Our dealers supply hydrometric crews who gauge rivers, and those crews want a small unmanned survey boat that dealers can demonstrate, sell and service themselves.
We build marine instruments in small batches; we have no laminating shop, and only a few small, repeated parts can carry a mould.

1. A powered boat that runs survey lines by satellite positioning and records depth with a 200 kHz single-beam echo sounder. We plan 150 a year.
2. Position and depth must belong to the same point on the river bed, with no offset for the crew to enter.
3. At most 1.1 m long, 650 mm wide and 550 mm high with the antenna up. At most 20 kg ready to run.
4. 3 kg of spare payload, and a draught under 200 mm with it aboard.
5. Five hours of survey lines at 1.5 m/s on one charge. It must turn on the spot at the end of a line.
6. Crews also hold it on a line from a bridge or cableway in currents up to 3 m/s. The line may lead 45 degrees to either side and 30 degrees upward. Proof pull 1,000 N.
7. It must survive grounding with 600 N on one corner, and stand on a flat bank without resting on its propulsion or the sounder.
8. Outdoor use from -10 to 50 °C, with electronics protected to IP67.
9. It must take the usual survey antenna: 92 mm across, 1-14 marine thread, TNC socket in the middle of the thread.
10. One person changes the battery without tools. A dealer changes a complete propulsion unit with hand tools, without soldering.
11. A 12 mm test finger must not reach a propeller.
12. A jammed propeller must not cut the power to the instruments or the radio.

# The design

**What five hours on a river demands**

1. **Energy first.** I estimate 150 W on a survey line: 10 W for instruments, the rest for propulsion. Five hours need 750 Wh. A 22.2 V, 40 Ah lithium-ion pack holds 888 Wh. At 4.3 kg it is the heaviest item, so it lies low amidships.

2. **A centre hull with two short aft sponsons.** A single slim hull is easier to drive but rolls. Even taken as a full rectangle, a waterplane 0.9 by 0.27 m has a second moment of 0.9 × 0.27³/12 = 0.0015 m⁴. The sponsons and the bridge between the hulls make the stern 0.48 m wide over 0.227 m, which gives 0.0021 m⁴ on a quarter of the length. A full-length catamaran would be at least as stiff, but would split the room for the pack and leave no centreline keel for the sounder.

3. **Antenna straight above sounder.** Both stand on one vertical axis, 664 mm from the stern datum, so there is no horizontal offset. The mast is turned aluminium with M24 × 1.5 joints. Its stainless adapter carries the 1-14 stud, bored 17 mm so that a 15 mm TNC plug passes inside.

**Turning without way on**

4. **Two thrusters, no rudder.** At rest a rudder works only in the propeller's wash, which also drives the boat ahead. One thruster at 40 N, 148 mm off centre, turns the boat with 5.9 N m, and the other can reverse.

5. **Flooded motors.** An inboard motor would need a rotating shaft seal below the waterline. Here only a cable enters the hull. The potted outrunner drives the propeller directly:
   - I estimate 0.4 N m at 3,600 rpm for 40 N at rest; the motor is rated 0.5 N m, 0.8 peak.
   - At 200 rpm/V, 3,600 rpm takes 18 V, which leaves 4.2 V for losses at nominal voltage.
   - The shaft runs in water-lubricated acetal sleeves. Thrust bears on a grooved flange: 40 N / 166 mm² = 0.24 MPa.
   - Holes through propeller and rotor ends let water flush the thrust face and the stator.
   - The 76 mm propeller has about 1 mm of tip gap in its duct.

6. **Keeping fingers out.** The front grille is slit so that it goes on over the motor's cable. With the radial bars alone, the slit would leave a gap of 11.6 mm, only 0.4 mm under the test finger, and sintering tolerance can use that up. So a bar runs along each edge of the slit and holds it to 7 mm. Elsewhere the widest gap is 9.2 mm, and 8.7 mm in the tail guard.

**Touching bottom**

7. **The thruster bracket is also the skeg.** A separate keel would need more holes in the hull. One 4 mm 5052 plate, bent down outboard, carries the thruster and reaches 8.5 mm below its lowest rim. Of 600 N at the sole, 106 N acts sideways. At the bend that is 106 × 105 = 11.1 N m on 170 × 4 mm, or 24 MPa.

8. **Blind through-hull inserts.** Four stainless inserts a side clamp the 3 mm hull to an 8 mm ABS block. The bracket screws enter blind threads, so no thread leads water inside. The aft bulkhead's knees stand on the blocks and carry the load across the boat.

**A dry hull without laminating**

9. **Two vacuum-formed ASA shells.** An injection mould this large cannot pay at 150 a year. Forming needs draft and round edges. The shells meet at a bonded 14 mm flange, which a rubber fender covers.

10. **A hatch the battery lifts through.** The opening is 355 by 158 mm. Four hand knobs pull the cover on to solid stops, which leave 3.8 mm for a 6 mm foam gasket: 37 % squeeze however hard the crew tightens.

11. **The tow point.** A webbing handle rated 3 kN is bolted through the foredeck to a fitted nylon saddle. About 5,200 mm² of bond carries 980 N forward, 0.19 MPa on average.

**Heat and cold inside plastic**

12. **Heat goes out through the keel.** Plastic walls hold heat in. The two speed controllers lose an estimated 14 W at rated torque, so they are screwed through the tray to an aluminium cooler whose foot is wet.

13. **The tray may slide.** ASA shrinks about 0.067 mm per metre and degree more than aluminium. Over the 471 mm from cooler to fore bulkhead, 30 degrees of cooling gives 0.95 mm. The tray is fixed at the cooler, slotted elsewhere, and its shoulders stand 1.5 mm short of the bulkheads.

14. **Separate circuits.** Each drive has its own relay and 20 A fuse; the instruments have a 3 A fuse. Motor leads stay aft; the link lead and the telemetry coax run forward high along the sides. Every box lead plugs into a fixed wall, so lids lift off bare.

**Making**

- Shells and hatch cover: vacuum-formed ASA, router-trimmed or drilled in jigs.
- Nozzles and handle caps: injection-moulded ASA; at 300 and 900 a year they are bulky or numerous enough for a mould.
- Propellers, cones, grilles, thruster bases, saddle: sintered PA12, which needs no tool for either hand.
- Brackets, tray, board carrier: laser-cut 5052; brackets and tray are then bent.
- Shafts, inserts, mast, cooler, well, bungs: turned.
- Bulkheads: laser-cut ABS. Flotation: sawn closed-cell foam.
- Bought: battery, motor kits, speed controllers, antennas, transducer, modules, IP67 boxes and connectors, handles, fender.

**Assembly and service**

1. Bond well, backing blocks, inserts and sponson foam into the hull.
2. Bond in cooler, posts and bulkheads, with the tray as their jig; draw the shoulder shims after the cure.
3. Fit out the deck, bond it on two locating pins, push on the fender.
4. Fit antenna and transducer from outside.
5. Through the hatch, fit the closed electronics box, the speed controllers and then the closed drive box.
6. Build each thruster on the bench with its lead and plug complete. The 22 mm plug passes a 25 mm bore, and a sealed bung follows it. Four bracket screws hold the unit; propeller and tail cone follow from astern.
7. Plug in the leads, set the battery in and strap it down.

**Check against the brief**

1. Powered survey boat, 150 a year: met in equipment and choice of processes.
2. Same point for position and depth: met when level. Under heel and trim the inertial unit gives the angles for a correction, which is to be tested.
3. Size: met, 998 × 550 × 475 mm without the tow line and its carabiner. Mass: met, 16.6 kg as the pieces add up.
4. Payload and draught: to be tested. I estimate 140 mm, and 3 litres over about 0.27 m² adds 11 mm. There is no fixed mount for the payload; one must be drawn, and trim and heel worked out with 3 kg on it.
5. Energy: met on the 150 W estimate with a warm pack, 5.9 h. In frost the pack gives less, so five hours at -10 °C are to be tested; they take 84 % of its rated charge, and if it gives less, a larger pack is needed. Speed: to be tested. An empty pack at 18 V cannot reach 3,600 rpm under load. Turning on the spot: met by opposed thrust.
6. Line angles: missed at 3 m/s, though the link itself swings 60 degrees each side and 45 upward. Proof pull and behaviour at 3 m/s: to be tested. The boat must swing into line, because a steady side pull of some 16 N heels it about 10 degrees. With the line 45 degrees to the side, the side pull equals the drag: 140 W at a third efficiency is 31 N at 1.5 m/s, and four times that, some 120 N, at 3 m/s, so holding at that angle is missed. The tow point must come down to the stem, near half draught, where a side pull has little lever; it costs sealed fastenings under water. This cures only the heel: the thrusters' 2 × 5.9 N m balance 120 N on an arm of just 0.1 m, far less than from stem to midships, and a line 30 degrees upward lifts the bow with some 70 N, or 98 N if it also leads 45 degrees aside, so height, heading, trim and the fitting's wake over the sounder have to be worked out together.
7. Grounding: with the side force outward, the bracket's outboard screw row takes 528 × 19 + 106 × 111 = 21.8 N m, 52 MPa on average against a yield of some 190. The peak at the screws is to be worked out; hull and bond are to be tested. Standing: met, on both skegs and the forefoot, with about 9 mm under the thrusters and 7 mm under the sounder once it has settled by the bow.
8. Temperature and IP67: to be tested. Boxes and connectors are bought to IP67, but the boxes are drilled. The drive box may reach 68 °C on a 50 °C day. Sun on the closed hull adds to that, so its heat has to be worked out against the ratings of pack and boards.
9. Antenna: met.
10. Battery: met, with knobs, buckles and plug worked by hand; the pack is 132 mm wide, the opening above it at least 140 mm. Propulsion unit: met, with four screws and a plug.
11. Finger guard: to be tested with the finger pressed home. By its sizes it passes with 12 − 9.2 = 2.8 mm to spare, more than sintering tolerance can use up.
12. Jammed propeller: separate fuses are provided; to be tested.

Open before release:
- The tunnel roofs lie only 23 mm under water, so waves may let air into the thrusters. If a trial shows it, roofs and thrusters must go deeper.
- Aluminium brackets touch stainless inserts under water; in brackish rivers they need inspection, and a sacrificial anode each, which isn't in the model yet.
- Between knobs the cover bows, and gasket squeeze falls to about 20 %; a stiffer frame or more knobs must restore it.
- Foam, pack and boxes displace about 11.5 litres. Whether a swamped boat stays afloat is to be tested. At 16.6 kg its other parts must displace 5.1 litres, and more with a payload, or foam must be added.

The model that follows still has the tow handle on the foredeck. I hold back its release until that is changed.

design.py (build123d, millimetres) builds the pieces and their assembly, and ends with product, the parts list, where each made piece names the folder of its shop programs. Its other words: bodies: what moves as one, the first standing still; joins: how the copies of a body hold; joints: a tree, each at 0 in the pose drawn; after: joints that move first; holds_by: the pair that keeps a setting, or hand, or load; lifts_off: kept on by its weight, or free to be pulled out; stops: copies that meet at the end of a range; cables: drawn only; order: each copy with the way it comes from, and how far; show: about six seconds of the product at work; comes_out: pulls right out; slack: loose by nature, but captive; along: threaded on before the wire is fixed; in_place: wound, tied or threaded where it sits; yearly: how many are made in a year; spec: the ratings, loads, sizes and flows of such a product; turn: leaves its place by turning; drives: what moves each axis; tools: tool points with their payload; balances: it walks, flies, swims or balances. Part 1 of 3:

FILE: design.py
"""One-metre unmanned survey boat: formed shells, two flooded thrusters, RTK mast over an echo sounder."""
import math
from functools import cache

from build123d import *


ON = (Align.CENTER, Align.CENTER, Align.MIN)
UNDER = (Align.CENTER, Align.CENTER, Align.MAX)
SIDES = (1, -1)  # port, starboard

# ---- Shells. x runs from the stern to the bow, y to port, z up from the soles of the skegs.
WALL = 3
SEAM_Z, KEEL_Z = 205, 42  # heights of the seam between the shells and of the keel
FLANGE = 14  # bonded flange under the fender
FENDER_W, FENDER_H, FENDER_GAP = 18.5, 14, 1.5
LAND_Z = 284

# Lines plan of the port side, from stern to bow. A station's knuckles are (x, y, z, length of the blend).
SEAM = [(19, 0), (19, 80), (19, 160), (24, 225), (75, 258), (170, 256), (270, 256), (358, 251), (410, 214),
        (442, 168), (520, 160), (630, 153), (750, 135), (859, 108), (932, 72), (975, 33), (983, 0)]
WING_Z, WING_Y, WING_RISE = 218, 250, 0.2  # the side decks are plane: height at that y, and rise inboard


def wing_z(y):
    return WING_Z + (WING_Y - abs(y)) * WING_RISE


GUNWALE = [(22, 0, 223, 9), (22, 79, 223, 9), (22, 158, 223, 9), (27, 223, 222, 9), (77, 255, wing_z(255), 9),
           (170, 253, wing_z(253), 9), (270, 253, wing_z(253), 9), (357, 248, wing_z(248), 9), (407, 210, wing_z(210), 14),
           (440, 163, 226, 20), (520, 155, 226, 22), (630, 148, 227, 24), (749, 130, 228, 26), (857, 103, 230, 26),
           (929, 68, 231, 24), (971, 31, 232, 22), (978, 0, 232, 22)]
CABIN_FOOT = [(47, 0, 245, 6), (47, 50, 245, 6), (47, 100, 245, 6), (50, 123, 244, 6), (82, 129, wing_z(129), 7),
              (170, 138, wing_z(138), 9), (270, 144, wing_z(144), 18), (350, 144, wing_z(144), 26), (400, 141, wing_z(141), 26),
              (445, 136, 248, 24), (520, 126, 256, 24), (622, 113, 260, 30), (725, 90, 258, 40), (795, 66, 257, 50),
              (835, 41, 258, 60), (853, 19, 259, 60), (856, 0, 259, 60)]
CABIN_EDGE = [(61, 0, 5), (61, 42, 5), (61, 82, 5), (64, 101, 5), (92, 106, 5), (170, 117, 5), (270, 123, 5),
              (350, 123, 5), (400, 119, 5), (450, 114, 5), (520, 101, 7), (600, 78, 14), (658, 58, 16), (686, 40, 16),
              (699, 24, 14), (704, 12, 12), (705, 0, 12)]
# The centre hull below the seam
SHEER = [(21, 0), (21, 45), (21, 90), (24, 118), (60, 122), (170, 130), (270, 140), (350, 149), (405, 154), (455, 157),
         (520, 158), (630, 151), (750, 133), (858, 106), (931, 70), (973, 32), (981, 0)]
BILGE = [(34, 0, 68, 16), (34, 37, 68, 16), (34, 70, 68, 16), (36, 90, 68, 18), (66, 92, 64, 20), (170, 92, 62, 22),
         (270, 105, 62, 24), (350, 111, 64, 26), (405, 113, 66, 28), (455, 115, 67, 28), (520, 115, 68, 28),
         (625, 111, 70, 28), (732, 96, 72, 30), (828, 72, 78, 34), (892, 45, 82, 38), (924, 20, 85, 40), (929, 0, 85, 40)]
KEEL = [(72, 0), (72, 24), (72, 46), (77, 62), (100, 68), (180, 68), (270, 68), (350, 68), (405, 68), (455, 69),
        (520, 70), (615, 73), (700, 72), (758, 50), (784, 28), (796, 12), (798, 0)]
KEEL_BLEND = 8

# Plane faces of the port sponson and of the bridge between the hulls, three corners each, anticlockwise from outside.
SPONSON_Z, BRIDGE_Z = 100, 115  # both lie under the water line
CHINE_Z, FACET_R = 150, 8
RIM_Z = SEAM_Z - WALL
STEM_HEAD, STEM_FOOT = (392, 208, RIM_Z), (276, 208, SPONSON_Z)
SPONSON = [((0, 251, RIM_Z), (300, 251, RIM_Z), (0, 247, CHINE_Z)),
           ((0, 247, CHINE_Z), (300, 247, CHINE_Z), (0, 220, SPONSON_Z)),
           ((0, 220, SPONSON_Z), (300, 220, SPONSON_Z), (0, 205, SPONSON_Z)),
           ((0, 205, SPONSON_Z), (300, 205, SPONSON_Z), (0, 202, BRIDGE_Z)),
           ((308, 251, RIM_Z), STEM_HEAD, STEM_FOOT),
           (STEM_HEAD, (360, 160, RIM_Z), STEM_FOOT),
           ((29, 205, RIM_Z), (78, 251, RIM_Z), (40, 205, SPONSON_Z)),
           ((25, 0, RIM_Z), (25, 200, RIM_Z), (34, 0, SPONSON_Z))]
BRIDGE = [((0, 200, BRIDGE_Z), (300, 200, BRIDGE_Z), (0, 0, BRIDGE_Z)),  # the wetted tunnel roof keeps air from the thrusters
          ((345, 200, RIM_Z), (345, 0, RIM_Z), (255, 0, BRIDGE_Z)),
          ((46, 0, RIM_Z), (46, 200, RIM_Z), (54, 0, BRIDGE_Z)),
          ((0, 215, RIM_Z), (300, 215, RIM_Z), (0, 217, BRIDGE_Z)),
          ((300, -215, RIM_Z), (0, -215, RIM_Z), (0, -217, BRIDGE_Z))]

# Hatch (the port half of its plan), mast boss and aerial plinth, each at its top.
COVER = [(169, 0), (169, 42), (171, 82), (184, 110), (225, 115), (290, 117), (360, 116), (430, 110), (490, 101), (538, 76),
         (564, 36), (568, 0)]
COVER_TOP, COVER_RIM, COVER_R, DRAFT = 313, 289, 7, 7
GASKET_T, GASKET_FITTED, GASKET_W = 6, 3.8, 9
FRAME_W, FRAME_H, FRAME_PLAY = 10, 20, 2.5  # stiffener under the cover
COAMING_TOP, COAMING_INSET = COVER_TOP - WALL - GASKET_FITTED, 4
OPENING = [(188, 79), (440, 79), (466, 70), (511, 70), (543, 34)]  # the battery lifts straight out
OPENING_R = 22
KNOBS = [(x, side * y) for x, y in ((216, 97), (472, 86)) for side in SIDES]
MAST_X, BOSS_TOP = 664, 304
BOSS_R, BOSS_NOSE = 69, (70, 41)  # round astern; its flanks run straight to the corners of a square nose
BOSS_EDGE_R = 2 * WALL  # the hot sheet needs a round edge on the plug
STUB_X, PLINTH_D, PLINTH_TOP = 118, 82, 295
PLINTH_X, EDGE_R, ROOT_R, CREASE_R = 114, 5, 2.6, 5

# ---- Deck fittings
KNOB_D, KNOB_H, KNOB_STUD = 28, 21, 12
INSERTS = {6: (12.9, 5, 12, 15.5)}  # the deck's blind inserts, by thread: neck, core, tapped and drilled depth
SOCKET_HOLE, KNOB_HOLE, HANDLE_HOLE = 13, 7, 8.6
SEAM_PINS, SEAM_PIN_D, SEAM_PIN_HOLES = [(10.5, 0), (989, 0)], 3, (2.9, 3.5)  # tight in the hull, they set the deck on it
FOOT_D, FOOT_T, NECK_D, NECK_H, FLARE_R, MAST_BORE = 95, 5, 32, 51, 12, 18
MAST_SCREWS = [(37.5 * math.cos(a), 37.5 * math.sin(a)) for a in (math.radians(45 + 90 * k) for k in range(4))]
MAST_THREAD, MAST_PITCH, SPIGOT_L, RELIEF_D, RELIEF_W = 24, 1.5, 14, 21.8, 3
TUBE_D, TUBE_L, TUBE_TAPPED = 37, 57, 16
SEAL_BORE, SEAL_DEPTH = 25, 3.2  # closes an O-ring 21.5 x 2 in each thread relief
ADAPTER_D, ADAPTER_T, ADAPTER_BORE, LAND_D = 41, 8, 17, 31  # the bore passes a TNC plug
STUD_D, STUD_PITCH, STUD_L, STUD_RELIEF_D, STUD_RELIEF_W = 25.4, 25.4 / 14, 18, 22.8, 4  # 1-14 UNS marine antenna mount
TNC_D, TNC_PITCH, TNC_MOUTH = 25.4 * 7 / 16, 25.4 / 28, 1  # 7/16-28 UNEF coupling of a TNC socket
RADOME_D, RADOME_H, RADOME_SKIRT, RADOME_HUB = 92, 55, 23, (46, 4)
GROOVE_D, GROOVE_W, GROOVE_DEPTH = 33.5, 3.4, 1.9  # for O-ring 31 x 2.5
BACKING_D, BACKING_BORE, BACKING_T, MAST_HOLE = 90, 58, 16, 20
M5_TAPPED, M5_DRILLED = 10, 12.5
STUB_D, STUB_H, PANEL_HOLE = 46, 45, 16.2
STUB_STUD, STUB_TIP = 14, -22  # a TNC socket ends the stud
WASHER_D, WASHER_T, WASHER_FITTED = 21, 1.5, 1.2  # sealing washers under the threaded fittings
HANDLE_X, HANDLE_Y, HANDLE_SPAN, GRIP_R, STRAP_T = 250, 199, 136, 10, 5
SPACER_L, STRAP_NIP = 10, 0.3  # a steel spacer takes each bolt's preload
CAP_SEAT = SPACER_L - STRAP_NIP
CAP, CAP_RIM, CAP_WALL = (34, 32, 13.5), 0.8, 2
BOW_STATION, BOW_GRIP = 13.65, ((30, 42, 17), (54, 0, 27))
SADDLE_T = 8  # backing under the handles
# Thread, length of the neck, diameter and length of the body
KNOB_INSERT, HANDLE_INSERT = (6, WALL + GASKET_FITTED, 15, 13), (6, WALL + SADDLE_T - STRAP_NIP, 18, 8)
SWITCH_X, SWITCH_Y = 202, 171  # the vent mirrors the switch to port
LINK_WIRE, LINK_L, LINK_W, LINK_PITCH, LINK_ROLL, LINE_DROOP = 8, 108, 42, 7, 25, 40
TOW_YAW, TOW_RISE, TOW_DROP = 60, 45, 14

# ---- Inside the hull
BOND = 0.2
FLOOR_Z = KEEL_Z + WALL
BATTERY_X, BATTERY, PAD_T, BATTERY_SOCKET = 396, (205, 132, 92), 3, (-85, -5)
BOX_SPAN, TOE_ROOT = 230, 95  # from the battery to each box, and from there to the bulkhead that takes its toes
BULKHEAD_T, LIMBER = 4, (70, 22)
AFT_BULKHEAD_X, FORE_BULKHEAD_X = BATTERY_X - BOX_SPAN - TOE_ROOT - BULKHEAD_T, BATTERY_X + BOX_SPAN + TOE_ROOT
SONAR_D, SONAR_H, SONAR_FLANGE_D, SONAR_FLANGE_T, SONAR_SEAL_Z, SONAR_LEAD_Z, SONAR_SUNK = 60, 24, 88, 6, 14, 29.5, 1
WELL_D, WELL_FLANGE_T, WELL_BODY_D, WELL_BODY_H, WELL_PILOT_D, WELL_HOLE, WELL_PLAY = 118, 6, 98, 16, 72, 94, 0.25
WELL_SEAT, WELL_DRILLED = SONAR_SUNK + SONAR_FLANGE_T - WALL, 7.5
WELL_SCREWS = [(37.5 * math.cos(a), 37.5 * math.sin(a)) for a in (math.radians(45 + 90 * k) for k in range(4))]
POST_D, POST_H, POST_TAPPED, POST_DRILLED = 24, 22, 12, 16
POSTS = [(556, side * 46) for side in SIDES]
TRAY_Z, TRAY_T, TRAY_X, TRAY_HALF, TRAY_LIP, TRAY_R = FLOOR_Z + POST_H, 2, (110, 690), 81, 16, 2
TRAY_TOP, LIP_R, TRAY_END_W, TONGUE_W, TONGUE_PLAY = TRAY_Z + TRAY_T, 8, 104, 80, 0.2
TRAY_WINDOWS = [(92, 26, 64), (153, 68, 120), (BATTERY_X, 160, 84), (590, 40, 100)]  # x, length, width
TRAY_SLIP = 2.5  # the tray is fast at the keel cooler; its slots on posts and well let the hull grow and shrink
SHOULDER_GAP = 1.5  # from the tray's shoulders to the bulkheads, which close in as the hull shrinks in the cold
STRAPS_X, STRAP_W, WEBBING_T = (BATTERY_X - 50, BATTERY_X + 27), 25, 1.5  # all their screws stand under the wide part of the hatch
LOOP_Y, LOOP_SPAN, LOOP_BAR_D, LOOP_BAR_Z, LOOP_FOOT_T = 71.5, 44, 4, 6.5, 2.5  # footman loops for 25 mm webbing
LOOPS = [(x, side * LOOP_Y) for x in STRAPS_X for side in SIDES]
LOOP_BOLTS = [(x + end * LOOP_SPAN / 2, y) for x, y in LOOPS for end in SIDES]
COOLER_X, COOLER_HOLE, COOLER_SUNK, COOLER_FLANGE_D, COOLER_FLANGE_T = 250, 72, 1, 98, 2.5
COOLER_STEM_D, COOLER_HEAD_D, COOLER_HEAD_T = 28, 84, 6
CHOCK, CHOCK_BAR, CHOCK_PLAY, CHOCK_LEAD, CHOCK_R = (42, 152, 20), 18, 0.4, 7, 4.5
CHOCK_SCREWS = [(12, side * 48) for side in SIDES]
DRAIN_AT, DRAIN_D, DRAIN_T = 0.89, 26, 10
SPONSON_FOAM = ([(176, 138), (228, 138), (244.9, 163), (247.9, 202), (176, 202)], 84, 250)
WAIST_FOAM = ([(20, 165), (108, 165), (108, 236), (20, 236)], 551, FORE_BULKHEAD_X)
BOW_FOAM = ([(0, -90), (90, -69), (160, -34), (160, 34), (90, 69), (0, 90)], 94, 207)
STERN_FOAM, STERN_FOAM_Z = (28, 176, 114), 116

# ---- Electrics
BOX, DRIVE_BOX, BOX_WALL, BOX_RIM, BOX_FEET, BOX_POST = (165, 136, 56), (110, 136, 85), 2.5, 6, 8, 7.5
CARRIER, CARRIER_T, CARRIER_SCREWS = (158, 129), 2, [(a * 25, b * 42) for a in SIDES for b in SIDES]
EAR_REACH, EAR_Y = 12, 31
LID_SCREWS = {box: [*[(x, side * 70) for x in row for side in SIDES], (row[0], 0), (row[-1], 0)]  # on all four sides, to keep the gasket squeezed
              for box, row in ((BOX, (-84, -25, 25, 84)), (DRIVE_BOX, (-56.5, 0, 56.5)))}
LID_T, LID_GASKET_T, LID_GASKET_FITTED = 3, 1.5, 1.1
SOCKET_TAIL, SOCKET_FLANGE, SOCKET_NOSE, COUPLING_L, PLUG_L = 14, 2.5, 10.5, 7, 46
PLUG_D, ELBOWS = {12: 15, 16: 22, 20: 27}, {12: (28, 0, 21), 16: (35, 0, 24.5), 20: (40, 0, 27)}  # by the socket's thread
WALL_SOCKETS, SOCKET_Z = {"telemetry": 47, "sounder": 15, "gnss": -15, "link": -47}, 43.5  # y in the electronics box's aft wall
FRONT_SOCKETS, FRONT_SOCKET_Z = {"battery": (0, 20), "port": (47, 16), "starboard": (-47, 16)}, 52  # y and thread in the drive box's front wall
SIDE_SOCKETS, SIDE_SOCKET_Z = {"link": -4, "switch": 23}, 64  # x in its starboard wall
BAYS = (-50, 0, 50)
BOARD_T, STANDOFF_L = 1.6, 10
MODULE, MODULE_Y, MODULE_PLUG_Y, MODULE_COAX_Y = (46, 71), 26, -28, 19
MODULE_HOLES = [(a * 19.5, b * 32) for a in SIDES for b in SIDES]
CONTROLLER, CONTROLLER_Y, CONTROLLER_ROWS = (150, 46), -40, (-6, 16)
CONTROLLER_HOLES = [*[(a * 69, b * 17) for a in SIDES for b in SIDES], (0, 5)]
POWER, FUSE_PEGS = (100, 126), {"port": (20, 40), "starboard": (20, -40)}
POWER_HOLES = [(a * 45, y) for a in SIDES for y in (-58, 0, 58)]
POWER_PLUGS = {**{name: (-3, y) for name, (y, _) in FRONT_SOCKETS.items()}, "switch": (-34, 42), "link": (-34, -8.5)}
ESC, ESC_Y, ESC_EARS, ESC_EAR_T, ESC_SOCKET_Y, ESC_LEAD_Y, ESC_BOOT = (28, 60, 16), 32, 38, 3.5, 17, -23, 6
EAR_SCREWS = [(a * ESC_EARS / 2, side * ESC_Y) for side in SIDES for a in SIDES]  # from the keel cooler's axis
COOLER_SCREWS = [(a * ESC_EARS / 2, 0) for a in SIDES]

# ---- Thrusters. Their own z runs aft from the front of the base, y up.
THRUSTER_X, THRUSTER_Y, THRUSTER_Z = 165, 148, 55
POD_D, REGISTER_D, REGISTER_H, DRUM_L = 43, 37, 1.5, 14
STATOR_D, STATOR_Z, STATOR_L, BEARING_TUBE_D, BEARING_TUBE_END = 31, 17, 20, 12, 38
SLEEVE_D, SLEEVE_L, SLEEVE_FLANGE_D, SLEEVE_FLANGE_T, SLEEVE_PRESS = 8, 7, 17, 2.5, 0.08
WATERWAYS, WATERWAY_W, WATERWAY_DEPTH, THRUST_T = 3, 2, 1, 1.5
SHAFT_D, SHAFT_PLAY, SEAT_PLAY, SHAFT_FLAT, END_PLAY = 6, 0.12, 0.02, 2.5, 0.2
FRONT_FLAT, AFT_FLAT = -SLEEVE_FLANGE_T - END_PLAY, BEARING_TUBE_END + SLEEVE_FLANGE_T + END_PLAY  # the thrust washers stop where the flats end
BELL_D, BELL_Z, COLLAR_L = 39, AFT_FLAT + THRUST_T, 8
BELL_END, SHAFT_FRONT = BELL_Z + 6, FRONT_FLAT - THRUST_T - COLLAR_L
COLLAR_Z, BELL_SCREW_Z = SHAFT_FRONT + COLLAR_L / 2, (BELL_Z + BELL_END) / 2
PROP_D, PROP_PITCH, PROP_Z, PROP_END_T, PROP_SCREW_R, CUP_GAP, BLADES = 76, 85, 33, 3, 12, 2.2, 3
NOZZLE_Z, NOZZLE_BORE, NOZZLE_D = 6, 78, 90
ARM_ANGLES, ARM_R, ARM_SCREW_Z, ARM_SCREW_R, ARM_END = (45, 135, 225, 315), 42, 13, 45.4, 18
TAIL_Z, VANE_T, TAIL_SKIRT, GUARD_R, GRILLE_RINGS = 57, 3.5, 2.5, 29, ((31.5, -10.5), (38, -3.5))
TAIL_SCREW_R, TAIL_SCREW_ANGLE, TAIL_HOLE_L = 46, -26, 21
TAIL_SCREWS = [tuple(Vector(side * TAIL_SCREW_R, 0).rotate(Axis.Z, TAIL_SCREW_ANGLE))[:2] for side in SIDES]
GRILLE_L, GRILLE_BORE, NOSE_L, NOSE_SCREW_X, NOSE_SEAT_Z = 16, 19, 28, 13.5, -20
LEAD_D, LEAD_Y, LEAD_RAKE, LEAD_Z = 6, 10.5, 11, -27  # the lead leaves the stator at that radius, rakes outward, and turns up at that z
LEAD_HOLE, LEAD_GUIDE_D, LEAD_SLOT, LEAD_BED = 6.4, 9, 7, 10.8
FLUSH_D, FLUSH_R, FLUSH_PORT = 5, 12.5, (7, 10)
FLUSH_HOLES = [tuple(Vector(FLUSH_R, 0).rotate(Axis.Z, 45 + 90 * k))[:2] for k in range(4)]  # in line through the ends of propeller and rotor
PAD_Z, PAD_HOLES, PAD_BOSS_D = 31, [(a * 16, b * 11) for a in SIDES for b in SIDES], 10
BRACKET_T, BRACKET_R, BRACKET_EDGE, BRACKET_INBOARD, HEAD_SUNK, BUSH_HOLE = 4, 4, 11, 24, 0.1, 12
INSERT_HEAD_D, INSERT_HEAD_T, SHANK_D, SHANK_PITCH, SHANK_L, SHANK_PLAIN, SHANK_RELIEF = 18, 2, 10, 1, 20, 7, (8.6, 2)  # bracket inserts
BRACKET_HOLE, BRACKET_Z, NUT_WASHER_T = 11, BRIDGE_Z - INSERT_HEAD_T, 2
PAD_Y = BRACKET_Z - BRACKET_T - THRUSTER_Z
BLOCK_X, BLOCK_SPAN, BLOCK_ROWS, BLOCK_EDGE, BLOCK_T = 150, 148, (-14, 32), 11, 8  # rows: outboard of the thruster's axis
BLOCK_SCREWS = [(BLOCK_X + a * BLOCK_SPAN / 2, THRUSTER_Y + y) for a in SIDES for y in BLOCK_ROWS]
BRACKET_L, SKEG_TOP = BLOCK_SPAN + 2 * BRACKET_EDGE, BRACKET_Z - BRACKET_T - BRACKET_R
SKEG_Y, SKEG_SOLE, SKEG_R = THRUSTER_Y + 53, (105, 182), 12  # its outer face; the sole is the lowest point of the boat
GLAND_AT, BUNG_FLANGE_D, BUNG_HOLE, BUNG_GROOVE, BUNG_PLAY, BUNG_LEAD = (THRUSTER_X - LEAD_Z, THRUSTER_Y), 29, 30, (8, 10.7), 0.1, 0.8
BUNG_L, BUNG_FLANGE_T = INSERT_HEAD_T + WALL + BLOCK_T, 4.6


def mirrored(half):
    """Both sides of a line, from its port half."""
    return [*half, *[(p[0], -p[1], *p[2:]) for p in half[-2:0:-1]]]


def batten(points, t):
    """The point at station t of the fair curve (a cubic B-spline) that the points govern."""
    i, f = math.floor(t), t % 1
    weights = ((1 - f) ** 3, 3 * f ** 3 - 6 * f * f + 4, -3 * f ** 3 + 3 * f * f + 3 * f + 1, f ** 3)
    near = [points[(i + k - 1) % len(points)] for k in range(4)]
    return tuple(sum(w * c for w, c in zip(weights, column)) / 6 for column in zip(*near))


def ring(points):
    """A closed outline, port and starboard edge, through the points of its port half."""
    across = [Vector(0, points[1].Y), Vector(0, -points[-2].Y)]
    port = Edge.make_spline(points, across, parameters=list(range(len(points))), scale=False)
    return port, port.mirror(Plane.XZ)


def lofted(bands):
    """A solid with flat ends; each band of its side is a loft through rings."""
    sides = [Shell.make_loft([Wire([r[side]]) for r in band], ruled=len(band) == 2).face() for band in bands for side in (0, 1)]
    return Solid(Shell([Face(Wire(bands[0][0])), *sides, Face(Wire(bands[-1][-1]))]))


def plan(half, z, grow=0.0):
    """A fair level outline, grown outward by grow."""
    line, points = mirrored(half), []
    for k in range(len(line) + 1):
        ahead = (Vector(batten(line, k / 2 + 0.01)) - Vector(batten(line, k / 2 - 0.01))).normalized()
        points.append(Vector(*batten(line, k / 2), z) + Vector(-ahead.Y, ahead.X) * grow)
    return ring(points)


def plan_face(half, z, grow=0.0):
    return Face(Wire(plan(half, z, grow)))


def frames(rim, knuckles, flat, flat_z):
    """For each station: its start beyond the seam, then start, corner and end of each blend as far as the flat."""
    rim, flat, knuckles, out = mirrored(rim), mirrored(flat), [mirrored(k) for k in knuckles], []
    for i, (x, y, blend) in enumerate(flat):
        ahead = (Vector(flat[(i + 1) % len(flat)][:2]) - Vector(flat[i - 1][:2])).normalized()
        edge, inward = Vector(x, y, flat_z), Vector(ahead.Y, -ahead.X)
        corners = [Vector(*rim[i], SEAM_Z), *[Vector(k[i][:3]) for k in knuckles], edge, edge + inward * 20]
        row = [corners[0] + (corners[0] - corners[1]) * (5 / abs(corners[1].Z - SEAM_Z))]
        for a, b, c, r in zip(corners, corners[1:], corners[2:], [*[k[i][3] for k in knuckles], blend]):
            row += [b + (a - b) * min(r / (a - b).length, 0.47), b, b + (c - b) * min(r / (c - b).length, 0.47)]
        out.append([tuple(p) for p in row])
    return out


DECK_FRAMES = frames(SEAM, [GUNWALE, CABIN_FOOT], CABIN_EDGE, LAND_Z)
HULL_FRAMES = frames(SHEER, [BILGE], [(*p, KEEL_BLEND) for p in KEEL], KEEL_Z)


def on_skin(net, station, strake, t):
    """Point and outward normal of a skin, t of the way across a strake. Even strakes are straight, odd ones blends."""
    def point(station, t):
        first = 3 * (strake // 2) + strake % 2
        row = [Vector(batten([frame[j] for frame in net], station)) for j in range(first, first + 2 + strake % 2)]
        while len(row) > 1:
            row = [a + (b - a) * t for a, b in zip(row, row[1:])]
        return row[0]
    normal = (point(station, t + 0.01) - point(station, t - 0.01)).cross(point(station + 0.01, t) - point(station - 0.01, t))
    return point(station, t), normal.normalized() * (1 if net is DECK_FRAMES else -1)


def skin(net, inset):
    """The solid within a skin, or within the face that lies inset inside it."""
    def line(strake, t):
        return [p - n * inset for p, n in (on_skin(net, k / 2, strake, t) for k in range(len(net) + 1))]
    start = [a + (b - a) * ((net[0][0][2] - a.Z) / (b.Z - a.Z)) for a, b in zip(line(0, 0), line(0, 1))]
    last, bands = ring(start), []
    for strake in range(1, 2 * (len(net[0]) // 3), 2):
        blend = [ring(line(strake, k / 6)) for k in range(7)]
        bands += [[last, blend[0]], blend]
        last = blend[-1]
    return lofted(bands)


def faceted(faces, inset):
    """A hard-chined body under the seam, with rounded edges."""
    with BuildPart() as body:
        with Locations((250, 0, SEAM_Z + 10)):
            Box(600, 600, 150, align=UNDER)
        for a, b, c in faces:
            normal = (Vector(b) - Vector(a)).cross(Vector(c) - Vector(a))
            split(bisect_by=Plane(a, z_dir=normal).offset(-FACET_R), keep=Keep.BOTTOM)
        offset(amount=FACET_R - inset, kind=Kind.ARC)
    return body.part


def banded(half, *bands):
    """A solid on a fair plan; each band is lofted through outlines given as (z, grow)."""
    return lofted([[plan(half, z, grow) for z, grow in band] for band in bands])


def mound(half, foot, top, radius, inset, shrink=0.0):
    """A drafted rise with a rounded top edge."""
    lean, r = math.radians(DRAFT), radius - inset
    turns = [lean + (math.pi / 2 - lean) * k / 4 for k in range(5)]
    edge = [(top - radius + r * math.sin(a), r * math.cos(a) - radius - shrink) for a in turns]
    return banded(half, [(foot, edge[0][1] + (edge[0][0] - foot) * math.tan(lean)), edge[0]], edge)


def creases(part):
    """The edges below the flange at which two faces meet at an angle."""
    faces = {}
    for face in part.faces():
        for edge in face.edges():
            faces.setdefault(edge, []).append(face)
    return [e for e, pair in faces.items() if len(pair) == 2 and (e @ 0.5).Z < RIM_Z and pair[0].normal_at(e @ 0.5).get_angle(pair[1].normal_at(e @ 0.5)) > 8]


@cache
def centre_hull(inset):
    return skin(HULL_FRAMES, inset)


@cache
def hull_form(inset):
    """Centre hull, bridge and sponsons as one solid."""
    sponson, bridge = faceted(SPONSON, inset), faceted(BRIDGE, inset)
    with BuildPart() as form:
        for body in (centre_hull(inset), bridge, sponson, sponson.mirror(Plane.XZ)):
            add(body)
        split(bisect_by=Plane.XY.offset(SEAM_Z - 1 + inset / 2), keep=Keep.BOTTOM)
        fillet(creases(form.part), CREASE_R + inset)
    return form.part


def mast_boss(inset):
    nose = Vector(BOSS_NOSE)
    flank = (nose.normalized() * BOSS_R).rotate(Axis.Z, math.degrees(math.acos(BOSS_R / nose.length)))
    corners = [(flank.X, flank.Y), (nose.X, nose.Y), (nose.X, -nose.Y), (flank.X, -flank.Y)]
    top = Plane((MAST_X, 0, BOSS_TOP - inset))
    with BuildPart() as boss:
        with BuildSketch(top):
            with BuildLine():
                Polyline(*corners)
                ThreePointArc(corners[-1], (-BOSS_R, 0), corners[0])
            make_face()
            if inset:
                offset(amount=-inset, kind=Kind.INTERSECTION)
        extrude(amount=50 - inset, dir=(0, 0, -1))
        draft(boss.faces() - boss.faces().filter_by(Plane.XY), Plane.XY.offset(BOSS_TOP), DRAFT)
        fillet(boss.faces().sort_by(Axis.Z)[-1].edges() + boss.faces().sort_by(Axis.X)[-1].edges().sort_by(Axis.Z)[1:3], BOSS_EDGE_R - inset)
    return boss.part


@cache
def deck_form(inset):
    """Turtleback, coaming, mast boss and aerial plinth as one solid."""
    coaming = mound(COVER, LAND_Z - 12, COAMING_TOP, EDGE_R, inset, COAMING_INSET)
    boss = mast_boss(inset)
    with BuildPart() as plinth:
        with BuildSketch(Plane((PLINTH_X, 0, PLINTH_TOP - inset))):
            Circle(PLINTH_D / 2 - inset)
        extrude(amount=-20, taper=-DRAFT)
        fillet(plinth.faces().sort_by(Axis.Z)[-1].edges(), EDGE_R - inset)
    with BuildPart() as form:
        add([skin(DECK_FRAMES, inset), coaming, boss, plinth.part])
    return form.part


def lathe(profile, mode=Mode.ADD):
    """Revolves a profile of (radius, z) about z into the part being built."""
    with BuildSketch(Plane.XZ) as section:
        Polygon(*profile, align=None)
    revolve(section.sketch, Axis.Z, mode=mode)


def bore(points, d, z0, z1, point=0):
    """Holes along z from z0 to z1; with point, they end in a drill's cone of that angle."""
    way = 1 if z1 > z0 else -1
    with Locations(*[Plane((x, y, z0), z_dir=(0, 0, way)).location for x, y in points]):
        Cylinder(d / 2, abs(z1 - z0), align=ON, mode=Mode.SUBTRACT)
        if point:
            with Locations((0, 0, abs(z1 - z0))):
                Cone(d / 2, 0, d / 2 / math.tan(math.radians(point / 2)), align=ON, mode=Mode.SUBTRACT)


def tapped(points, d, core, face, way, thread, drilled):
    """Blind tapped holes from the face at that z, upward (way 1) or downward (-1)."""
    bore(points, core, face, face + way * drilled, 118)
    bore(points, d, face, face + way * thread)


def holes_through(places, d):
    with Locations(*places):
        Cylinder(d / 2, 4 * WALL, mode=Mode.SUBTRACT)


# ---- Where things stand
AXIS = [(0, 0)]
FLIP = Rot(180, 0, 0)


def on_wing(x, y):
    """On a side deck: z out of it, x outboard."""
    side = math.copysign(1, y)
    return Plane((x, y, wing_z(y)), x_dir=(0, side, -WING_RISE), z_dir=(0, side * WING_RISE, 1)).location


def seat(at, normal, toward):
    """On a face with that normal, with x turned toward a point."""
    way, normal = Vector(toward) - Vector(at), Vector(normal)
    return Plane(at, x_dir=way - normal * way.dot(normal), z_dir=normal).location


def inside_hull(station, t):
    """On the inner face of the centre hull's side: z inboard, x level."""
    at, normal = on_skin(HULL_FRAMES, station, 0, t)
    return Plane(at - normal * WALL, x_dir=normal.cross(Vector(0, 0, 1)), z_dir=-normal).location


BOW_AT, BOW_NORMAL = on_skin(DECK_FRAMES, BOW_STATION, 2, 0.5)
BOW_HANDLE = Pos(BOW_AT.X, 0, BOW_AT.Z)
BOW_FEET = [seat((0, s * BOW_AT.Y, 0), (BOW_NORMAL.X, s * BOW_NORMAL.Y, BOW_NORMAL.Z), (BOW_GRIP[0][0], s * BOW_GRIP[0][1], BOW_GRIP[0][2])) for s in SIDES]
SIDE_HANDLES = [on_wing(HANDLE_X, side * HANDLE_Y) for side in SIDES]
SIDE_FEET = [seat((0, s * HANDLE_SPAN / 2, 0), (0, 0, 1), (16, 0, 0)) for s in SIDES]
HANDLE_BOLTS = [*[handle * foot for handle in SIDE_HANDLES for foot in SIDE_FEET], *[BOW_HANDLE * foot for foot in BOW_FEET]]
VENT, SWITCH = [on_wing(SWITCH_X, side * SWITCH_Y) for side in SIDES]
LINK = BOW_HANDLE * Pos(*BOW_GRIP[1]) * Rot(0, -LINK_PITCH, 0) * Pos(-GRIP_R - 1 - LINK_WIRE / 2, 0, 0) * Rot(LINK_ROLL, 0, 0)
LINE_EYE = LINK * Pos(LINK_L, 0, 0)
LINE_START = LINE_EYE * Pos(8.5, 0, 0) * Rot(0, LINE_DROOP, 0) * Pos(22, 0, 0)
MAST = Pos(MAST_X, 0, BOSS_TOP)
ADAPTER = MAST * Pos(0, 0, NECK_H + TUBE_L)
ANTENNA = ADAPTER * Pos(0, 0, ADAPTER_T)
ANTENNA_PORTS = [Pos(-21, -14, 1) * Rot(0, -142, 0), Pos(-11, -26, -2) * Rot(0, -150, 0)]
ANTENNA_FEED = ANTENNA * Pos(0, 0, TNC_MOUTH + SOCKET_NOSE) * FLIP
LAMP_AT = (27, -6)
STUB = Pos(STUB_X, 0, PLINTH_TOP)
STUB_FEED = STUB * Pos(0, 0, STUB_TIP + SOCKET_NOSE) * Rot(0, 0, 60) * FLIP
COOLER = Pos(COOLER_X, 0, FLOOR_Z)
WELL = Pos(MAST_X, 0, FLOOR_Z)
SONAR = Pos(MAST_X, 0, KEEL_Z + SONAR_SUNK)
DRAIN = inside_hull(0, DRAIN_AT)
CLIPS = [inside_hull(side * station, 0.25) for side in SIDES for station in (8, 9.4)]
CASES = {box: Pos(BATTERY_X + end * (BOX_SPAN + (BOX[0] - box[0]) / 2), 0, TRAY_TOP + BOX_FEET) for box, end in ((BOX, 1), (DRIVE_BOX, -1))}
CASE, DRIVE_CASE = CASES.values()
RIMS = {box: case * Pos(0, 0, box[2]) for box, case in CASES.items()}
LIDS = {box: rim * Pos(0, 0, LID_GASKET_FITTED) for box, rim in RIMS.items()}
BOX_BOLTS = [(case.position.X - end * (box[0] / 2 + EAR_REACH), side * EAR_Y) for (box, case), end in zip(CASES.items(), (1, -1)) for side in SIDES]
# Sockets: z points out of the box, x the way that an angled plug's lead leaves
IN_WALL = {name: CASE * Plane((-BOX[0] / 2, y, SOCKET_Z), x_dir=(0, 0, -1 if name == "sounder" else 1), z_dir=(-1, 0, 0)).location
           for name, y in WALL_SOCKETS.items()}
IN_FRONT = {name: DRIVE_CASE * Plane((DRIVE_BOX[0] / 2, y, FRONT_SOCKET_Z), x_dir=(0, 0, 1), z_dir=(1, 0, 0)).location for name, (y, _) in FRONT_SOCKETS.items()}
IN_SIDE = {name: DRIVE_CASE * Plane((x, -DRIVE_BOX[1] / 2, SIDE_SOCKET_Z), x_dir=(0, 0, 1), z_dir=(0, -1, 0)).location for name, x in SIDE_SOCKETS.items()}
COAX_PORTS, LINK_PORTS, SIGNAL_PORTS = [IN_WALL["telemetry"], IN_WALL["gnss"]], [IN_WALL["link"], IN_SIDE["link"]], [IN_WALL["sounder"], IN_SIDE["switch"]]
DRIVE_PORTS = [IN_FRONT["port"], IN_FRONT["starboard"]]
BEHIND_WALL = Pos(0, 0, -BOX_WALL) * FLIP
CARRIER_AT, POWER_AT = [case * Pos(0, 0, BOX_WALL + BOX_POST) for case in (CASE, DRIVE_CASE)]
MODULES = [CARRIER_AT * Pos(x, MODULE_Y, STANDOFF_L) for x in BAYS]
CONTROLLER_AT = CARRIER_AT * Pos(0, CONTROLLER_Y, STANDOFF_L)
BOARD_POSTS = [*[(x, CONTROLLER_Y + y) for x, y in CONTROLLER_HOLES], *[(bay + x, MODULE_Y + y) for bay in BAYS for x, y in MODULE_HOLES]]
COLD_PLATE = Pos(COOLER_X, 0, TRAY_TOP)
ESCS = [COLD_PLATE * Rot(0, 0, a) * Pos(0, ESC_Y) for a in (0, 180)]
MOTOR_PORTS = [place * Pos(0, ESC_SOCKET_Y, ESC[2]) for place in ESCS]
PACK = Pos(BATTERY_X, 0, TRAY_TOP + PAD_T)
BATTERY_PORT = PACK * Pos(*BATTERY_SOCKET, BATTERY[2])
CHOCKS = [Pos(BATTERY_X, 0, TRAY_TOP) * Rot(0, 0, a) * Pos(BATTERY[0] / 2 + CHOCK_PLAY, 0) for a in (0, 180)]
CHOCK_BOLTS = [tuple((place * Pos(*p)).position)[:2] for place in CHOCKS for p in CHOCK_SCREWS]
TRAY_NUTS = [*BOX_BOLTS, *CHOCK_BOLTS, *LOOP_BOLTS]
THRUSTERS = [Plane((THRUSTER_X, side * THRUSTER_Y, THRUSTER_Z), x_dir=(0, -1, 0), z_dir=(-1, 0, 0)).location for side in SIDES]
ARM_SCREWS = [Rot(0, 0, a) * Pos(ARM_SCREW_R, 0, ARM_SCREW_Z) * Rot(0, 90, 0) for a in ARM_ANGLES]
LEAD = Pos(0, LEAD_Y, STATOR_Z) * Rot(LEAD_RAKE, 0, 0)
NOZZLE_PAD = Plane((0, PAD_Y, PAD_Z), x_dir=(0, 0, -1), z_dir=(0, 1, 0)).location
PADS = [Pos(THRUSTER_X - PAD_Z, side * THRUSTER_Y, THRUSTER_Z + PAD_Y) for side in SIDES]
THRUSTER_BOLTS = [(x, side * y) for side in SIDES for x, y in BLOCK_SCREWS]
HULL_GLANDS = [(GLAND_AT[0], side * GLAND_AT[1]) for side in SIDES]
BLOCK_TOP = BRIDGE_Z + WALL + BLOCK_T
KNEE = [(169, BLOCK_TOP), (169, BLOCK_TOP + 24), (124, SEAM_Z), (98, 245)]
BLOCKS = [Pos(0, 0, BRIDGE_Z + WALL), Pos(0, 0, BLOCK_TOP) * FLIP]


# ---- Shells
def flange_root(part, z):
    return part.faces().filter_by(Plane.XY).filter_by_position(Axis.Z, z - 0.1, z + 0.1)[0].inner_wires()[0].edges()


def make_hull():
    with BuildPart() as hull:
        add(hull_form(0))
        extrude(plan_face(SEAM, RIM_Z, FLANGE), WALL, dir=(0, 0, 1))
        fillet(flange_root(hull.part, RIM_Z), ROOT_R)
        add(hull_form(WALL), mode=Mode.SUBTRACT)
        holes_through([(MAST_X, 0, KEEL_Z)], WELL_HOLE)
        holes_through([COOLER], COOLER_HOLE)
        holes_through([(*p, BRIDGE_Z) for p in THRUSTER_BOLTS], BRACKET_HOLE)
        holes_through([(*p, BRIDGE_Z) for p in HULL_GLANDS], BUNG_HOLE)
        holes_through([(*p, SEAM_Z) for p in SEAM_PINS], SEAM_PIN_HOLES[0])
        holes_through([DRAIN], 12.5)
    return hull.part


def opening(grow=0.0):
    """The hatch opening, in plan."""
    with BuildSketch() as outline:
        Polygon(*[(x, -y) for x, y in OPENING], *OPENING[::-1], align=None)
        fillet(outline.vertices(), OPENING_R)
        if grow:
            offset(amount=grow)
    return outline.sketch


def make_deck():
    with BuildPart() as deck:
        extrude(plan_face(SEAM, SEAM_Z, FLANGE), WALL, dir=(0, 0, 1))
        add(deck_form(0).split(Plane.XY.offset(SEAM_Z + 1), Keep.TOP))
        fillet(flange_root(deck.part, SEAM_Z + WALL), ROOT_R)
        add(deck_form(WALL), mode=Mode.SUBTRACT)
        extrude(Pos(0, 0, COAMING_TOP) * opening(), 2 * WALL, both=True, mode=Mode.SUBTRACT)
        holes_through([(*p, COAMING_TOP) for p in KNOBS], SOCKET_HOLE)
        holes_through([MAST], MAST_HOLE)
        holes_through([MAST * Pos(*p) for p in MAST_SCREWS], 5.5)
        holes_through([STUB, VENT, SWITCH], PANEL_HOLE)
        holes_through(HANDLE_BOLTS, SOCKET_HOLE)
        holes_through([(*p, SEAM_Z) for p in SEAM_PINS], SEAM_PIN_HOLES[1])
    return deck.part


def make_fender():
    r = FENDER_H / 2
    nose = [(SEAM_Z - r * math.cos(k * math.pi / 8), FENDER_W - r + r * math.sin(k * math.pi / 8)) for k in range(9)]
    with BuildPart() as fender:
        add(banded(SEAM, nose))
        extrude(plan_face(SEAM, SEAM_Z, FENDER_GAP), FENDER_H, both=True, mode=Mode.SUBTRACT)
        extrude(plan_face(SEAM, SEAM_Z, FLANGE + BOND), WALL, both=True, mode=Mode.SUBTRACT)
    return fender.part


def make_hatch_cover():
    with BuildPart() as cover:
        add(mound(COVER, COVER_RIM, COVER_TOP, COVER_R, 0))
        add(mound(COVER, COVER_RIM - 1, COVER_TOP, COVER_R, WALL), mode=Mode.SUBTRACT)
        holes_through([(*p, COVER_TOP) for p in KNOBS], KNOB_HOLE)
    return cover.part


def make_hatch_frame():
    """Keeps the cover flat on its gasket between the knobs."""
    with BuildPart() as frame:
        extrude(opening(-FRAME_PLAY), FRAME_H)
        extrude(opening(-FRAME_PLAY - FRAME_W), FRAME_H, mode=Mode.SUBTRACT)
    return frame.part


def make_hatch_gasket():
    with BuildPart() as gasket:
        extrude(opening(GASKET_W), GASKET_T)
        extrude(opening(), GASKET_T, mode=Mode.SUBTRACT)
    return gasket.part


# ---- Deck fittings
def blind_insert(size, neck, body_d, body):
    """Bonded in from inside; blind, so no water follows the thread."""
    neck_d, core, thread_l, drilled = INSERTS[size]
    r = neck_d / 2
    with BuildPart() as insert:
        lathe([(0, -body), (body_d / 2, -body), (body_d / 2, 0), (r, 0), (r, neck - 0.6), (r - 0.2, neck), (0, neck)])
        tapped(AXIS, size, core, neck, -1, thread_l, drilled)
    return insert.part


def make_knob_insert():
    """Its neck is the cover's hard stop."""
    return blind_insert(*KNOB_INSERT)


def make_handle_insert():
    return blind_insert(*HANDLE_INSERT)


def make_star_knob():
    with BuildPart() as knob:
        with BuildSketch(Plane.XY.offset(KNOB_H / 2)) as star:
            Circle(KNOB_D / 2)
            with PolarLocations(KNOB_D / 2 + 1.5, 6):
                Circle(4.5, mode=Mode.SUBTRACT)
            fillet(star.vertices(), 2.5)
        extrude(amount=KNOB_H / 2)
        fillet(knob.faces().sort_by(Axis.Z)[-1].edges(), 2)
        lathe([(0, -KNOB_STUD), (2.4, -KNOB_STUD), (3, 0.6 - KNOB_STUD), (3, 0), (6.5, 0), (6.5, 7), (9.5, KNOB_H / 2), (0, KNOB_H / 2)])
    return knob.part


def threaded_end(d, relief_d, relief_w, length, z, way):
    """Profile of a male thread with its relief, from the shoulder at z to the chamfered tip."""
    c = (d - relief_d) / 2
    return [(r, z + way * h) for r, h in ((relief_d / 2, 0), (relief_d / 2, relief_w), (d / 2, relief_w), (d / 2, length - c), (d / 2 - c, length))]


def make_mast_flange():
    with BuildPart() as flange:
        with BuildSketch(Plane.XZ) as section:
            Polygon((MAST_BORE / 2, 0), (FOOT_D / 2, 0), (FOOT_D / 2, FOOT_T - 1.5), (FOOT_D / 2 - 1.5, FOOT_T), (NECK_D / 2, FOOT_T),
                    (NECK_D / 2, NECK_H), *threaded_end(MAST_THREAD, RELIEF_D, RELIEF_W, SPIGOT_L, NECK_H, 1),
                    (MAST_BORE / 2, NECK_H + SPIGOT_L), align=None)
            fillet(section.vertices().sort_by_distance((NECK_D / 2, FOOT_T))[0], FLARE_R)
        revolve(axis=Axis.Z)
        with BuildSketch():
            Circle((GROOVE_D + GROOVE_W) / 2)
            Circle((GROOVE_D - GROOVE_W) / 2, mode=Mode.SUBTRACT)
        extrude(amount=GROOVE_DEPTH, mode=Mode.SUBTRACT)
        with Locations(*[(*p, FOOT_T) for p in MAST_SCREWS]):
            CounterSinkHole(5.5 / 2, 11.2 / 2, counter_sink_angle=90)
    return flange.part


def make_mast_tube():
    with BuildPart() as tube:
        Cylinder(TUBE_D / 2, TUBE_L, align=ON)
        chamfer(tube.edges().filter_by(GeomType.CIRCLE), 1)
        bore(AXIS, MAST_THREAD - MAST_PITCH, 0, TUBE_L)
        for end, way in ((0, 1), (TUBE_L, -1)):
            bore(AXIS, MAST_THREAD, end, end + way * TUBE_TAPPED)
            mouth = ((0, 0), (SEAL_BORE / 2 + 0.4, 0), (SEAL_BORE / 2, 0.8), (SEAL_BORE / 2, SEAL_DEPTH), (0, SEAL_DEPTH))
            lathe([(r, end + way * z) for r, z in mouth], Mode.SUBTRACT)
    return tube.part


def make_antenna_adapter():
    r = ADAPTER_D / 2
    with BuildPart() as adapter:
        lathe([(ADAPTER_BORE / 2, -SPIGOT_L), *threaded_end(MAST_THREAD, RELIEF_D, RELIEF_W, SPIGOT_L, 0, -1)[::-1], (r - 1.5, 0), (r, 1.5),
               (r, ADAPTER_T - GROOVE_DEPTH), (LAND_D / 2, ADAPTER_T - GROOVE_DEPTH), (LAND_D / 2, ADAPTER_T),  # the antenna's O-ring lies round this land
               *threaded_end(STUD_D, STUD_RELIEF_D, STUD_RELIEF_W, STUD_L, ADAPTER_T, 1), (ADAPTER_BORE / 2, ADAPTER_T + STUD_L)])
    return adapter.part


def make_gnss_antenna():
    """Centre-fed: its TNC socket stands in the mounting thread. The two capped ports are for service."""
    r, (hub_d, hub_h) = RADOME_D / 2, RADOME_HUB
    with BuildPart() as antenna:
        with BuildSketch(Plane.XY.offset(hub_h)):
            with Locations((5, 0)):
                Circle(r - 6)
        with BuildSketch(Plane.XY.offset(RADOME_SKIRT)):
            Circle(r - 0.6)  # the dome laps the skirt
        loft()
        fillet(antenna.faces().sort_by(Axis.Z)[0].edges(), 4)
        with BuildSketch(Plane.XZ):
            with BuildLine():
                Polyline((14, RADOME_H), (0, RADOME_H), (0, RADOME_SKIRT), (r, RADOME_SKIRT))
                ThreePointArc((r, RADOME_SKIRT), (34, 42), (14, RADOME_H))
            make_face()
        revolve(axis=Axis.Z)
        with BuildSketch():
            Circle(hub_d / 2)
            with PolarLocations(hub_d / 2 + 0.6, 20):
                Circle(1.6, mode=Mode.SUBTRACT)
        extrude(amount=hub_h)
        with Locations(*[port * Pos(0, 0, -12) for port in ANTENNA_PORTS]):
            Cylinder(3, 28, align=ON)
        with Locations(Rot(0, 0, -32) * Pos(r - 3, 0, 14) * Rot(0, 90, 0)):
            Cylinder(2, 5, align=ON, mode=Mode.SUBTRACT)  # breather
        bore(AXIS, 20, RADOME_H, RADOME_H - 0.8)
        bore(AXIS, STUD_D, 0, STUD_L + 3)
        lathe([(0, TNC_MOUTH), (TNC_D / 2, TNC_MOUTH), (TNC_D / 2, STUD_L + 3), (0, STUD_L + 3)])
        bore([LAMP_AT], 3.8, hub_h, hub_h + 4)
    return antenna.part


def make_socket_cap():
    with BuildPart() as cap:
        lathe([(3, 6), (4.5, 6), (4.5, 16), (4, 17), (4, 25), (3, 26), (0, 26), (0, 16), (3, 16)])
    return cap.part


def make_status_lens():
    with BuildPart() as lamp:
        Cylinder(3, 5, align=UNDER)
        fillet(lamp.faces().sort_by(Axis.Z)[0].edges(), 2.5)
        Cylinder(1.9, 4, align=ON)
    return lamp.part


def make_mast_backing_ring():
    with BuildPart() as backing:
        Cylinder(BACKING_D / 2, BACKING_T, align=UNDER)
        bore(AXIS, BACKING_BORE, 0, -BACKING_T)
        tapped(MAST_SCREWS, 5, 4.2, 0, -1, M5_TAPPED, M5_DRILLED)
    return backing.part


def washer_seat():
    """Profile from an M16 stud outward, over its sealing washer."""
    return [(8, WASHER_FITTED), (WASHER_D / 2 + 0.6, WASHER_FITTED), (WASHER_D / 2 + 0.6, 0)]


def make_telemetry_antenna():
    """Its socket passes the deck's hole and the nut; the lead is plugged on afterwards."""
    r = STUB_D / 2
    with BuildPart() as stub:
        lathe([(0, STUB_TIP), (TNC_D / 2, STUB_TIP), (TNC_D / 2, -STUB_STUD), (8, -STUB_STUD), *washer_seat(),
               (r, 0), (r, 11), (r - 2, 13), (15, STUB_H - 6), (15, STUB_H), (0, STUB_H)])
        fillet(stub.faces().sort_by(Axis.Z)[-1].edges(), 2)
    return stub.part


def handle(feet, end, apex):
    """Ribbed rubber grip on a webbing core, bowed between its two feet."""
    ends = [Vector(end[0], side * end[1], end[2]) for side in SIDES]
    path = Edge.make_three_point_arc(ends[0], apex, ends[1])
    with BuildPart() as grip:
        with BuildSketch(Plane(path @ 0, z_dir=path % 0)):
            Circle(GRIP_R)
        sweep(path=path)
        with Locations(*[Plane(path @ (k / 14), z_dir=path % (k / 14)).location for k in range(1, 14)]):
            Cylinder(GRIP_R + 1.2, 4)
        for foot, t in zip(feet, (0.01, 0.99)):
            flat, way = Plane(foot), (path % t) * (1 if t < 0.5 else -1)
            with Locations(foot * Pos(3.5, 0, 0)):
                Box(31, 22, STRAP_T, align=ON)
            with BuildSketch(Plane(flat.from_local_coords((18.5, 0, STRAP_T / 2)), x_dir=flat.y_dir, z_dir=flat.x_dir)) as webbing:
                RectangleRounded(21, 4.6, 2)
            with BuildSketch(Plane(path @ t, x_dir=flat.z_dir.cross(way), z_dir=way)) as neck:
                RectangleRounded(18, 17, 8)
            loft([webbing.sketch, neck.sketch], ruled=True)
        holes_through(feet, HANDLE_HOLE)
    return grip.part


def make_side_handle():
    return handle(SIDE_FEET, (12, 43, 11), (27, 0, 12.5))


def make_bow_handle():
    return handle(BOW_FEET, *BOW_GRIP)


def cap_dome(inset):
    with BuildPart() as dome:
        with BuildSketch(Plane.XY.offset(CAP_RIM)):
            RectangleRounded(CAP[0] - 2 * inset, CAP[1] - 2 * inset, 8 - inset)
        extrude(amount=CAP[2] - inset, taper=8)
        fillet(dome.faces().sort_by(Axis.Z)[-1].edges(), 4 - inset)
    return dome.part

def cap_hollow():
    """The room under a cap: round the boss that clamps the webbing, and out through the notch for it."""
    with BuildPart() as hollow:
        add(cap_dome(CAP_WALL))
        with BuildSketch(Plane.YZ.offset(CAP[0] / 2 - 8)):
            with Locations((0, CAP_RIM)):
                Trapezoid(23.6, STRAP_T + 0.5 - CAP_RIM, 84, align=(Align.CENTER, Align.MIN))
        extrude(amount=10)
        add(cap_dome(0), mode=Mode.INTERSECT)
        lathe([(0, STRAP_T - STRAP_NIP), (6, STRAP_T - STRAP_NIP), (6.2, CAP_SEAT - 2.5), (7.6, CAP_SEAT - 2.5), (8, 16), (0, 16)], Mode.SUBTRACT)
    return hollow.part


def make_handle_cap():
    with BuildPart() as cap:
        add(cap_dome(0))
        add(cap_hollow(), mode=Mode.SUBTRACT)
        lathe([(0, 0), (HANDLE_HOLE / 2 - 0.2, 0), (HANDLE_HOLE / 2, CAP_SEAT), (5.6, CAP_SEAT), (6, 16), (0, 16)], Mode.SUBTRACT)
    return cap.part


def make_handle_backing_plate():
    with BuildPart() as plate:
        with BuildSketch():
            SlotCenterToCenter(HANDLE_SPAN, 28, rotation=90)
        extrude(amount=SADDLE_T)
        bore([(0, side * HANDLE_SPAN / 2) for side in SIDES], SOCKET_HOLE, 0, SADDLE_T)
    return plate.part


def make_tow_saddle():
    """Spreads the tow load under the foredeck; each insert seats square to its bolt."""
    room = BOW_HANDLE.inverse() * skin(DECK_FRAMES, WALL + BOND / 2)
    below = BOW_HANDLE.inverse() * Pos(0, 0, -SADDLE_T - 3) * skin(DECK_FRAMES, WALL)
    with BuildPart() as saddle:
        with BuildSketch(Plane.XY.offset(-28)):
            SlotCenterToCenter(2 * BOW_AT.Y - 12, 36, rotation=90)
        extrude(amount=50)
        add(room, mode=Mode.INTERSECT)
        add(below, mode=Mode.SUBTRACT)
        with Locations(*[foot * Pos(0, 0, -WALL - SADDLE_T) for foot in BOW_FEET]):
            Cylinder(HANDLE_INSERT[2] / 2 + 0.5, 12, align=UNDER, mode=Mode.SUBTRACT)
            Cylinder(SOCKET_HOLE / 2, 15, align=ON, mode=Mode.SUBTRACT)
    return saddle.part


def make_carabiner():
    """Its origin is the middle of the wide end, which bears on the grip."""
    half = LINK_W / 2
    with BuildPart() as link:
        with BuildLine(Plane.XZ) as loop:
            FilletPolyline((0, half + 1), (LINK_L, 9), (LINK_L, -9), (0, -half - 1), radius=(15, 9.5, 9.5, 15), close=True)
        path = loop.wire()
        with BuildSketch(Plane(path @ 0, z_dir=path % 0)):
            Circle(LINK_WIRE / 2)
        sweep(path=path)
        gate, spine = path.edges().sort_by(SortBy.LENGTH)[-2:].sort_by(Axis.Z)
        for bar, x, length in ((gate, 44, 22), (spine, 89, 16)):  # locking sleeve, and the ferrule on the spine
            t = (x - (bar @ 0).X) / ((bar @ 1).X - (bar @ 0).X)
            with Locations(Plane(bar @ t, z_dir=bar % t).location):
                Cylinder(LINK_WIRE / 2 + 1.5, length)
    return link.part


def make_line_eye():
    with BuildPart() as eye:
        with Locations((1.4, 0, 0)):
            Torus(LINK_WIRE / 2 + 4, 2.4)
        with Locations(Pos(8.5, 0, 0) * Rot(0, 90 + LINE_DROOP, 0)):
            Cone(4.5, 3.8, 22, align=ON)
    return eye.part


def make_main_switch():
    with BuildPart() as switch:
        lathe([(0, -26), (7, -26), (7, -14), (8, -14), *washer_seat(), (13, 0), (13, 4), (11, 6), (7, 6), (7, 5), (0, 5)])
    return switch.part


def make_vent():
    with BuildPart() as vent:
        lathe([(4, 2), (4, -12), (8, -12), *washer_seat(), (12, 0), (12, 6), (10, 8), (0, 8), (0, 2)])
        with Locations((0, 0, 4)), PolarLocations(12, 6):
            Box(3, 5, 1.5, mode=Mode.SUBTRACT)
    return vent.part


# ---- Inside the hull
def frame_outline(net, x):
    """The whole section within a skin's inner face at x, as a face in (y, z), on that skin's side of the seam."""
    cut = skin(net, WALL + BOND).intersect(Face.make_rect(1000, 1000, Plane.YZ.offset(x))).face()
    keep = Keep.TOP if net is DECK_FRAMES else Keep.BOTTOM
    return Plane.YZ.offset(x).to_local_coords(cut.split(Plane.XY.offset(SEAM_Z), keep))


def bulkhead_cutouts():
    """The limber hole, and the slot for the tray's tongue and the toes of a box."""
    with BuildSketch() as cutouts:
        with Locations((0, FLOOR_Z)):
            SlotOverall(*LIMBER)
        with Locations((0, TRAY_Z + (TRAY_T + BOX_FEET) / 2)):
            Rectangle(TONGUE_W + 2 * TONGUE_PLAY, TRAY_T + BOX_FEET + 2 * TONGUE_PLAY)
    return cutouts.sketch


def make_aft_bulkhead():
    """Its knees stand on the backing blocks, and lead a grounded skeg's load across the boat."""
    below = frame_outline(HULL_FRAMES, AFT_BULKHEAD_X)
    with BuildPart() as bulkhead:
        with BuildSketch():
            add(below)
            Polygon(*KNEE, *[(-y, z) for y, z in KNEE[::-1]], align=None)
            with Locations(*[(side * (THRUSTER_Y + BLOCK_ROWS[0]), BLOCK_TOP) for side in SIDES]):
                RectangleRounded(22, 20, 3, mode=Mode.SUBTRACT)  # clears a bracket insert and its nut
        extrude(amount=BULKHEAD_T)
        extrude(bulkhead_cutouts(), BULKHEAD_T, mode=Mode.SUBTRACT)
    return bulkhead.part


def make_fore_bulkhead():
    halves = [frame_outline(net, FORE_BULKHEAD_X + BULKHEAD_T) for net in (HULL_FRAMES, DECK_FRAMES)]
    with BuildPart() as bulkhead:
        with BuildSketch():
            add(halves)
        extrude(amount=BULKHEAD_T)
        extrude(bulkhead_cutouts(), BULKHEAD_T, mode=Mode.SUBTRACT)
        bore([(0, 253)], 8, 0, BULKHEAD_T)  # breather
    return bulkhead.part


def foam(plane, outline, start, end):
    with BuildPart() as block:
        with BuildSketch(plane.offset(start)):
            Polygon(*outline, align=None)
        extrude(amount=end - start)
    return block.part


def make_sponson_foam():
    return foam(Plane.YZ, *SPONSON_FOAM)


def make_waist_foam():
    return foam(Plane.YZ, *WAIST_FOAM)


def make_bow_foam():
    return foam(Plane.XY, *BOW_FOAM)


def make_stern_foam():
    with BuildPart() as block:
        Box(*STERN_FOAM, align=ON)
    return block.part


def make_transducer_well():
    """Its spigot stands in the keel's hole, and its pilot in the tray's. The transducer goes in from outside."""
    r, recess, spigot, pilot, top = SONAR_D / 2, SONAR_FLANGE_D / 2 + WELL_PLAY, WELL_HOLE / 2 - WELL_PLAY, WELL_PILOT_D / 2, POST_H + TRAY_T
    with BuildPart() as well:
        lathe([(r, top), (r, WELL_SEAT + 2.5), (r + 1, WELL_SEAT), (recess, WELL_SEAT), (recess, -WALL), (spigot - 0.5, -WALL), (spigot, 0.5 - WALL),
               (spigot, 0), (WELL_D / 2, 0), (WELL_D / 2, WELL_FLANGE_T), (WELL_BODY_D / 2, WELL_FLANGE_T), (WELL_BODY_D / 2, WELL_BODY_H),
               (pilot, WELL_BODY_H), (pilot, top - 0.8), (pilot - 0.8, top)])
        bore(WELL_SCREWS, 5, WELL_SEAT, WELL_SEAT + WELL_DRILLED, 118)
    return well.part


def make_transducer():
    r, flange = SONAR_D / 2 - 0.1, SONAR_FLANGE_D / 2
    with BuildPart() as transducer:
        lathe([(0, 0), (flange, 0), (flange, SONAR_FLANGE_T), (r, SONAR_FLANGE_T), (r, SONAR_SEAL_Z - 1.7), (28, SONAR_SEAL_Z - 1.7),
               (28, SONAR_SEAL_Z + 1.7), (r, SONAR_SEAL_Z + 1.7), (r, SONAR_H - 1), (r - 1, SONAR_H), (0, SONAR_H)])
        with Locations((0, 0, SONAR_H)):
            Box(24, 12, 9, align=ON)  # the lead's moulded outlet
        with Locations(*[Pos(*p) * FLIP for p in WELL_SCREWS]):
            CounterSinkHole(4.5 / 2, 8.96 / 2, SONAR_FLANGE_T, 90)
    return transducer.part
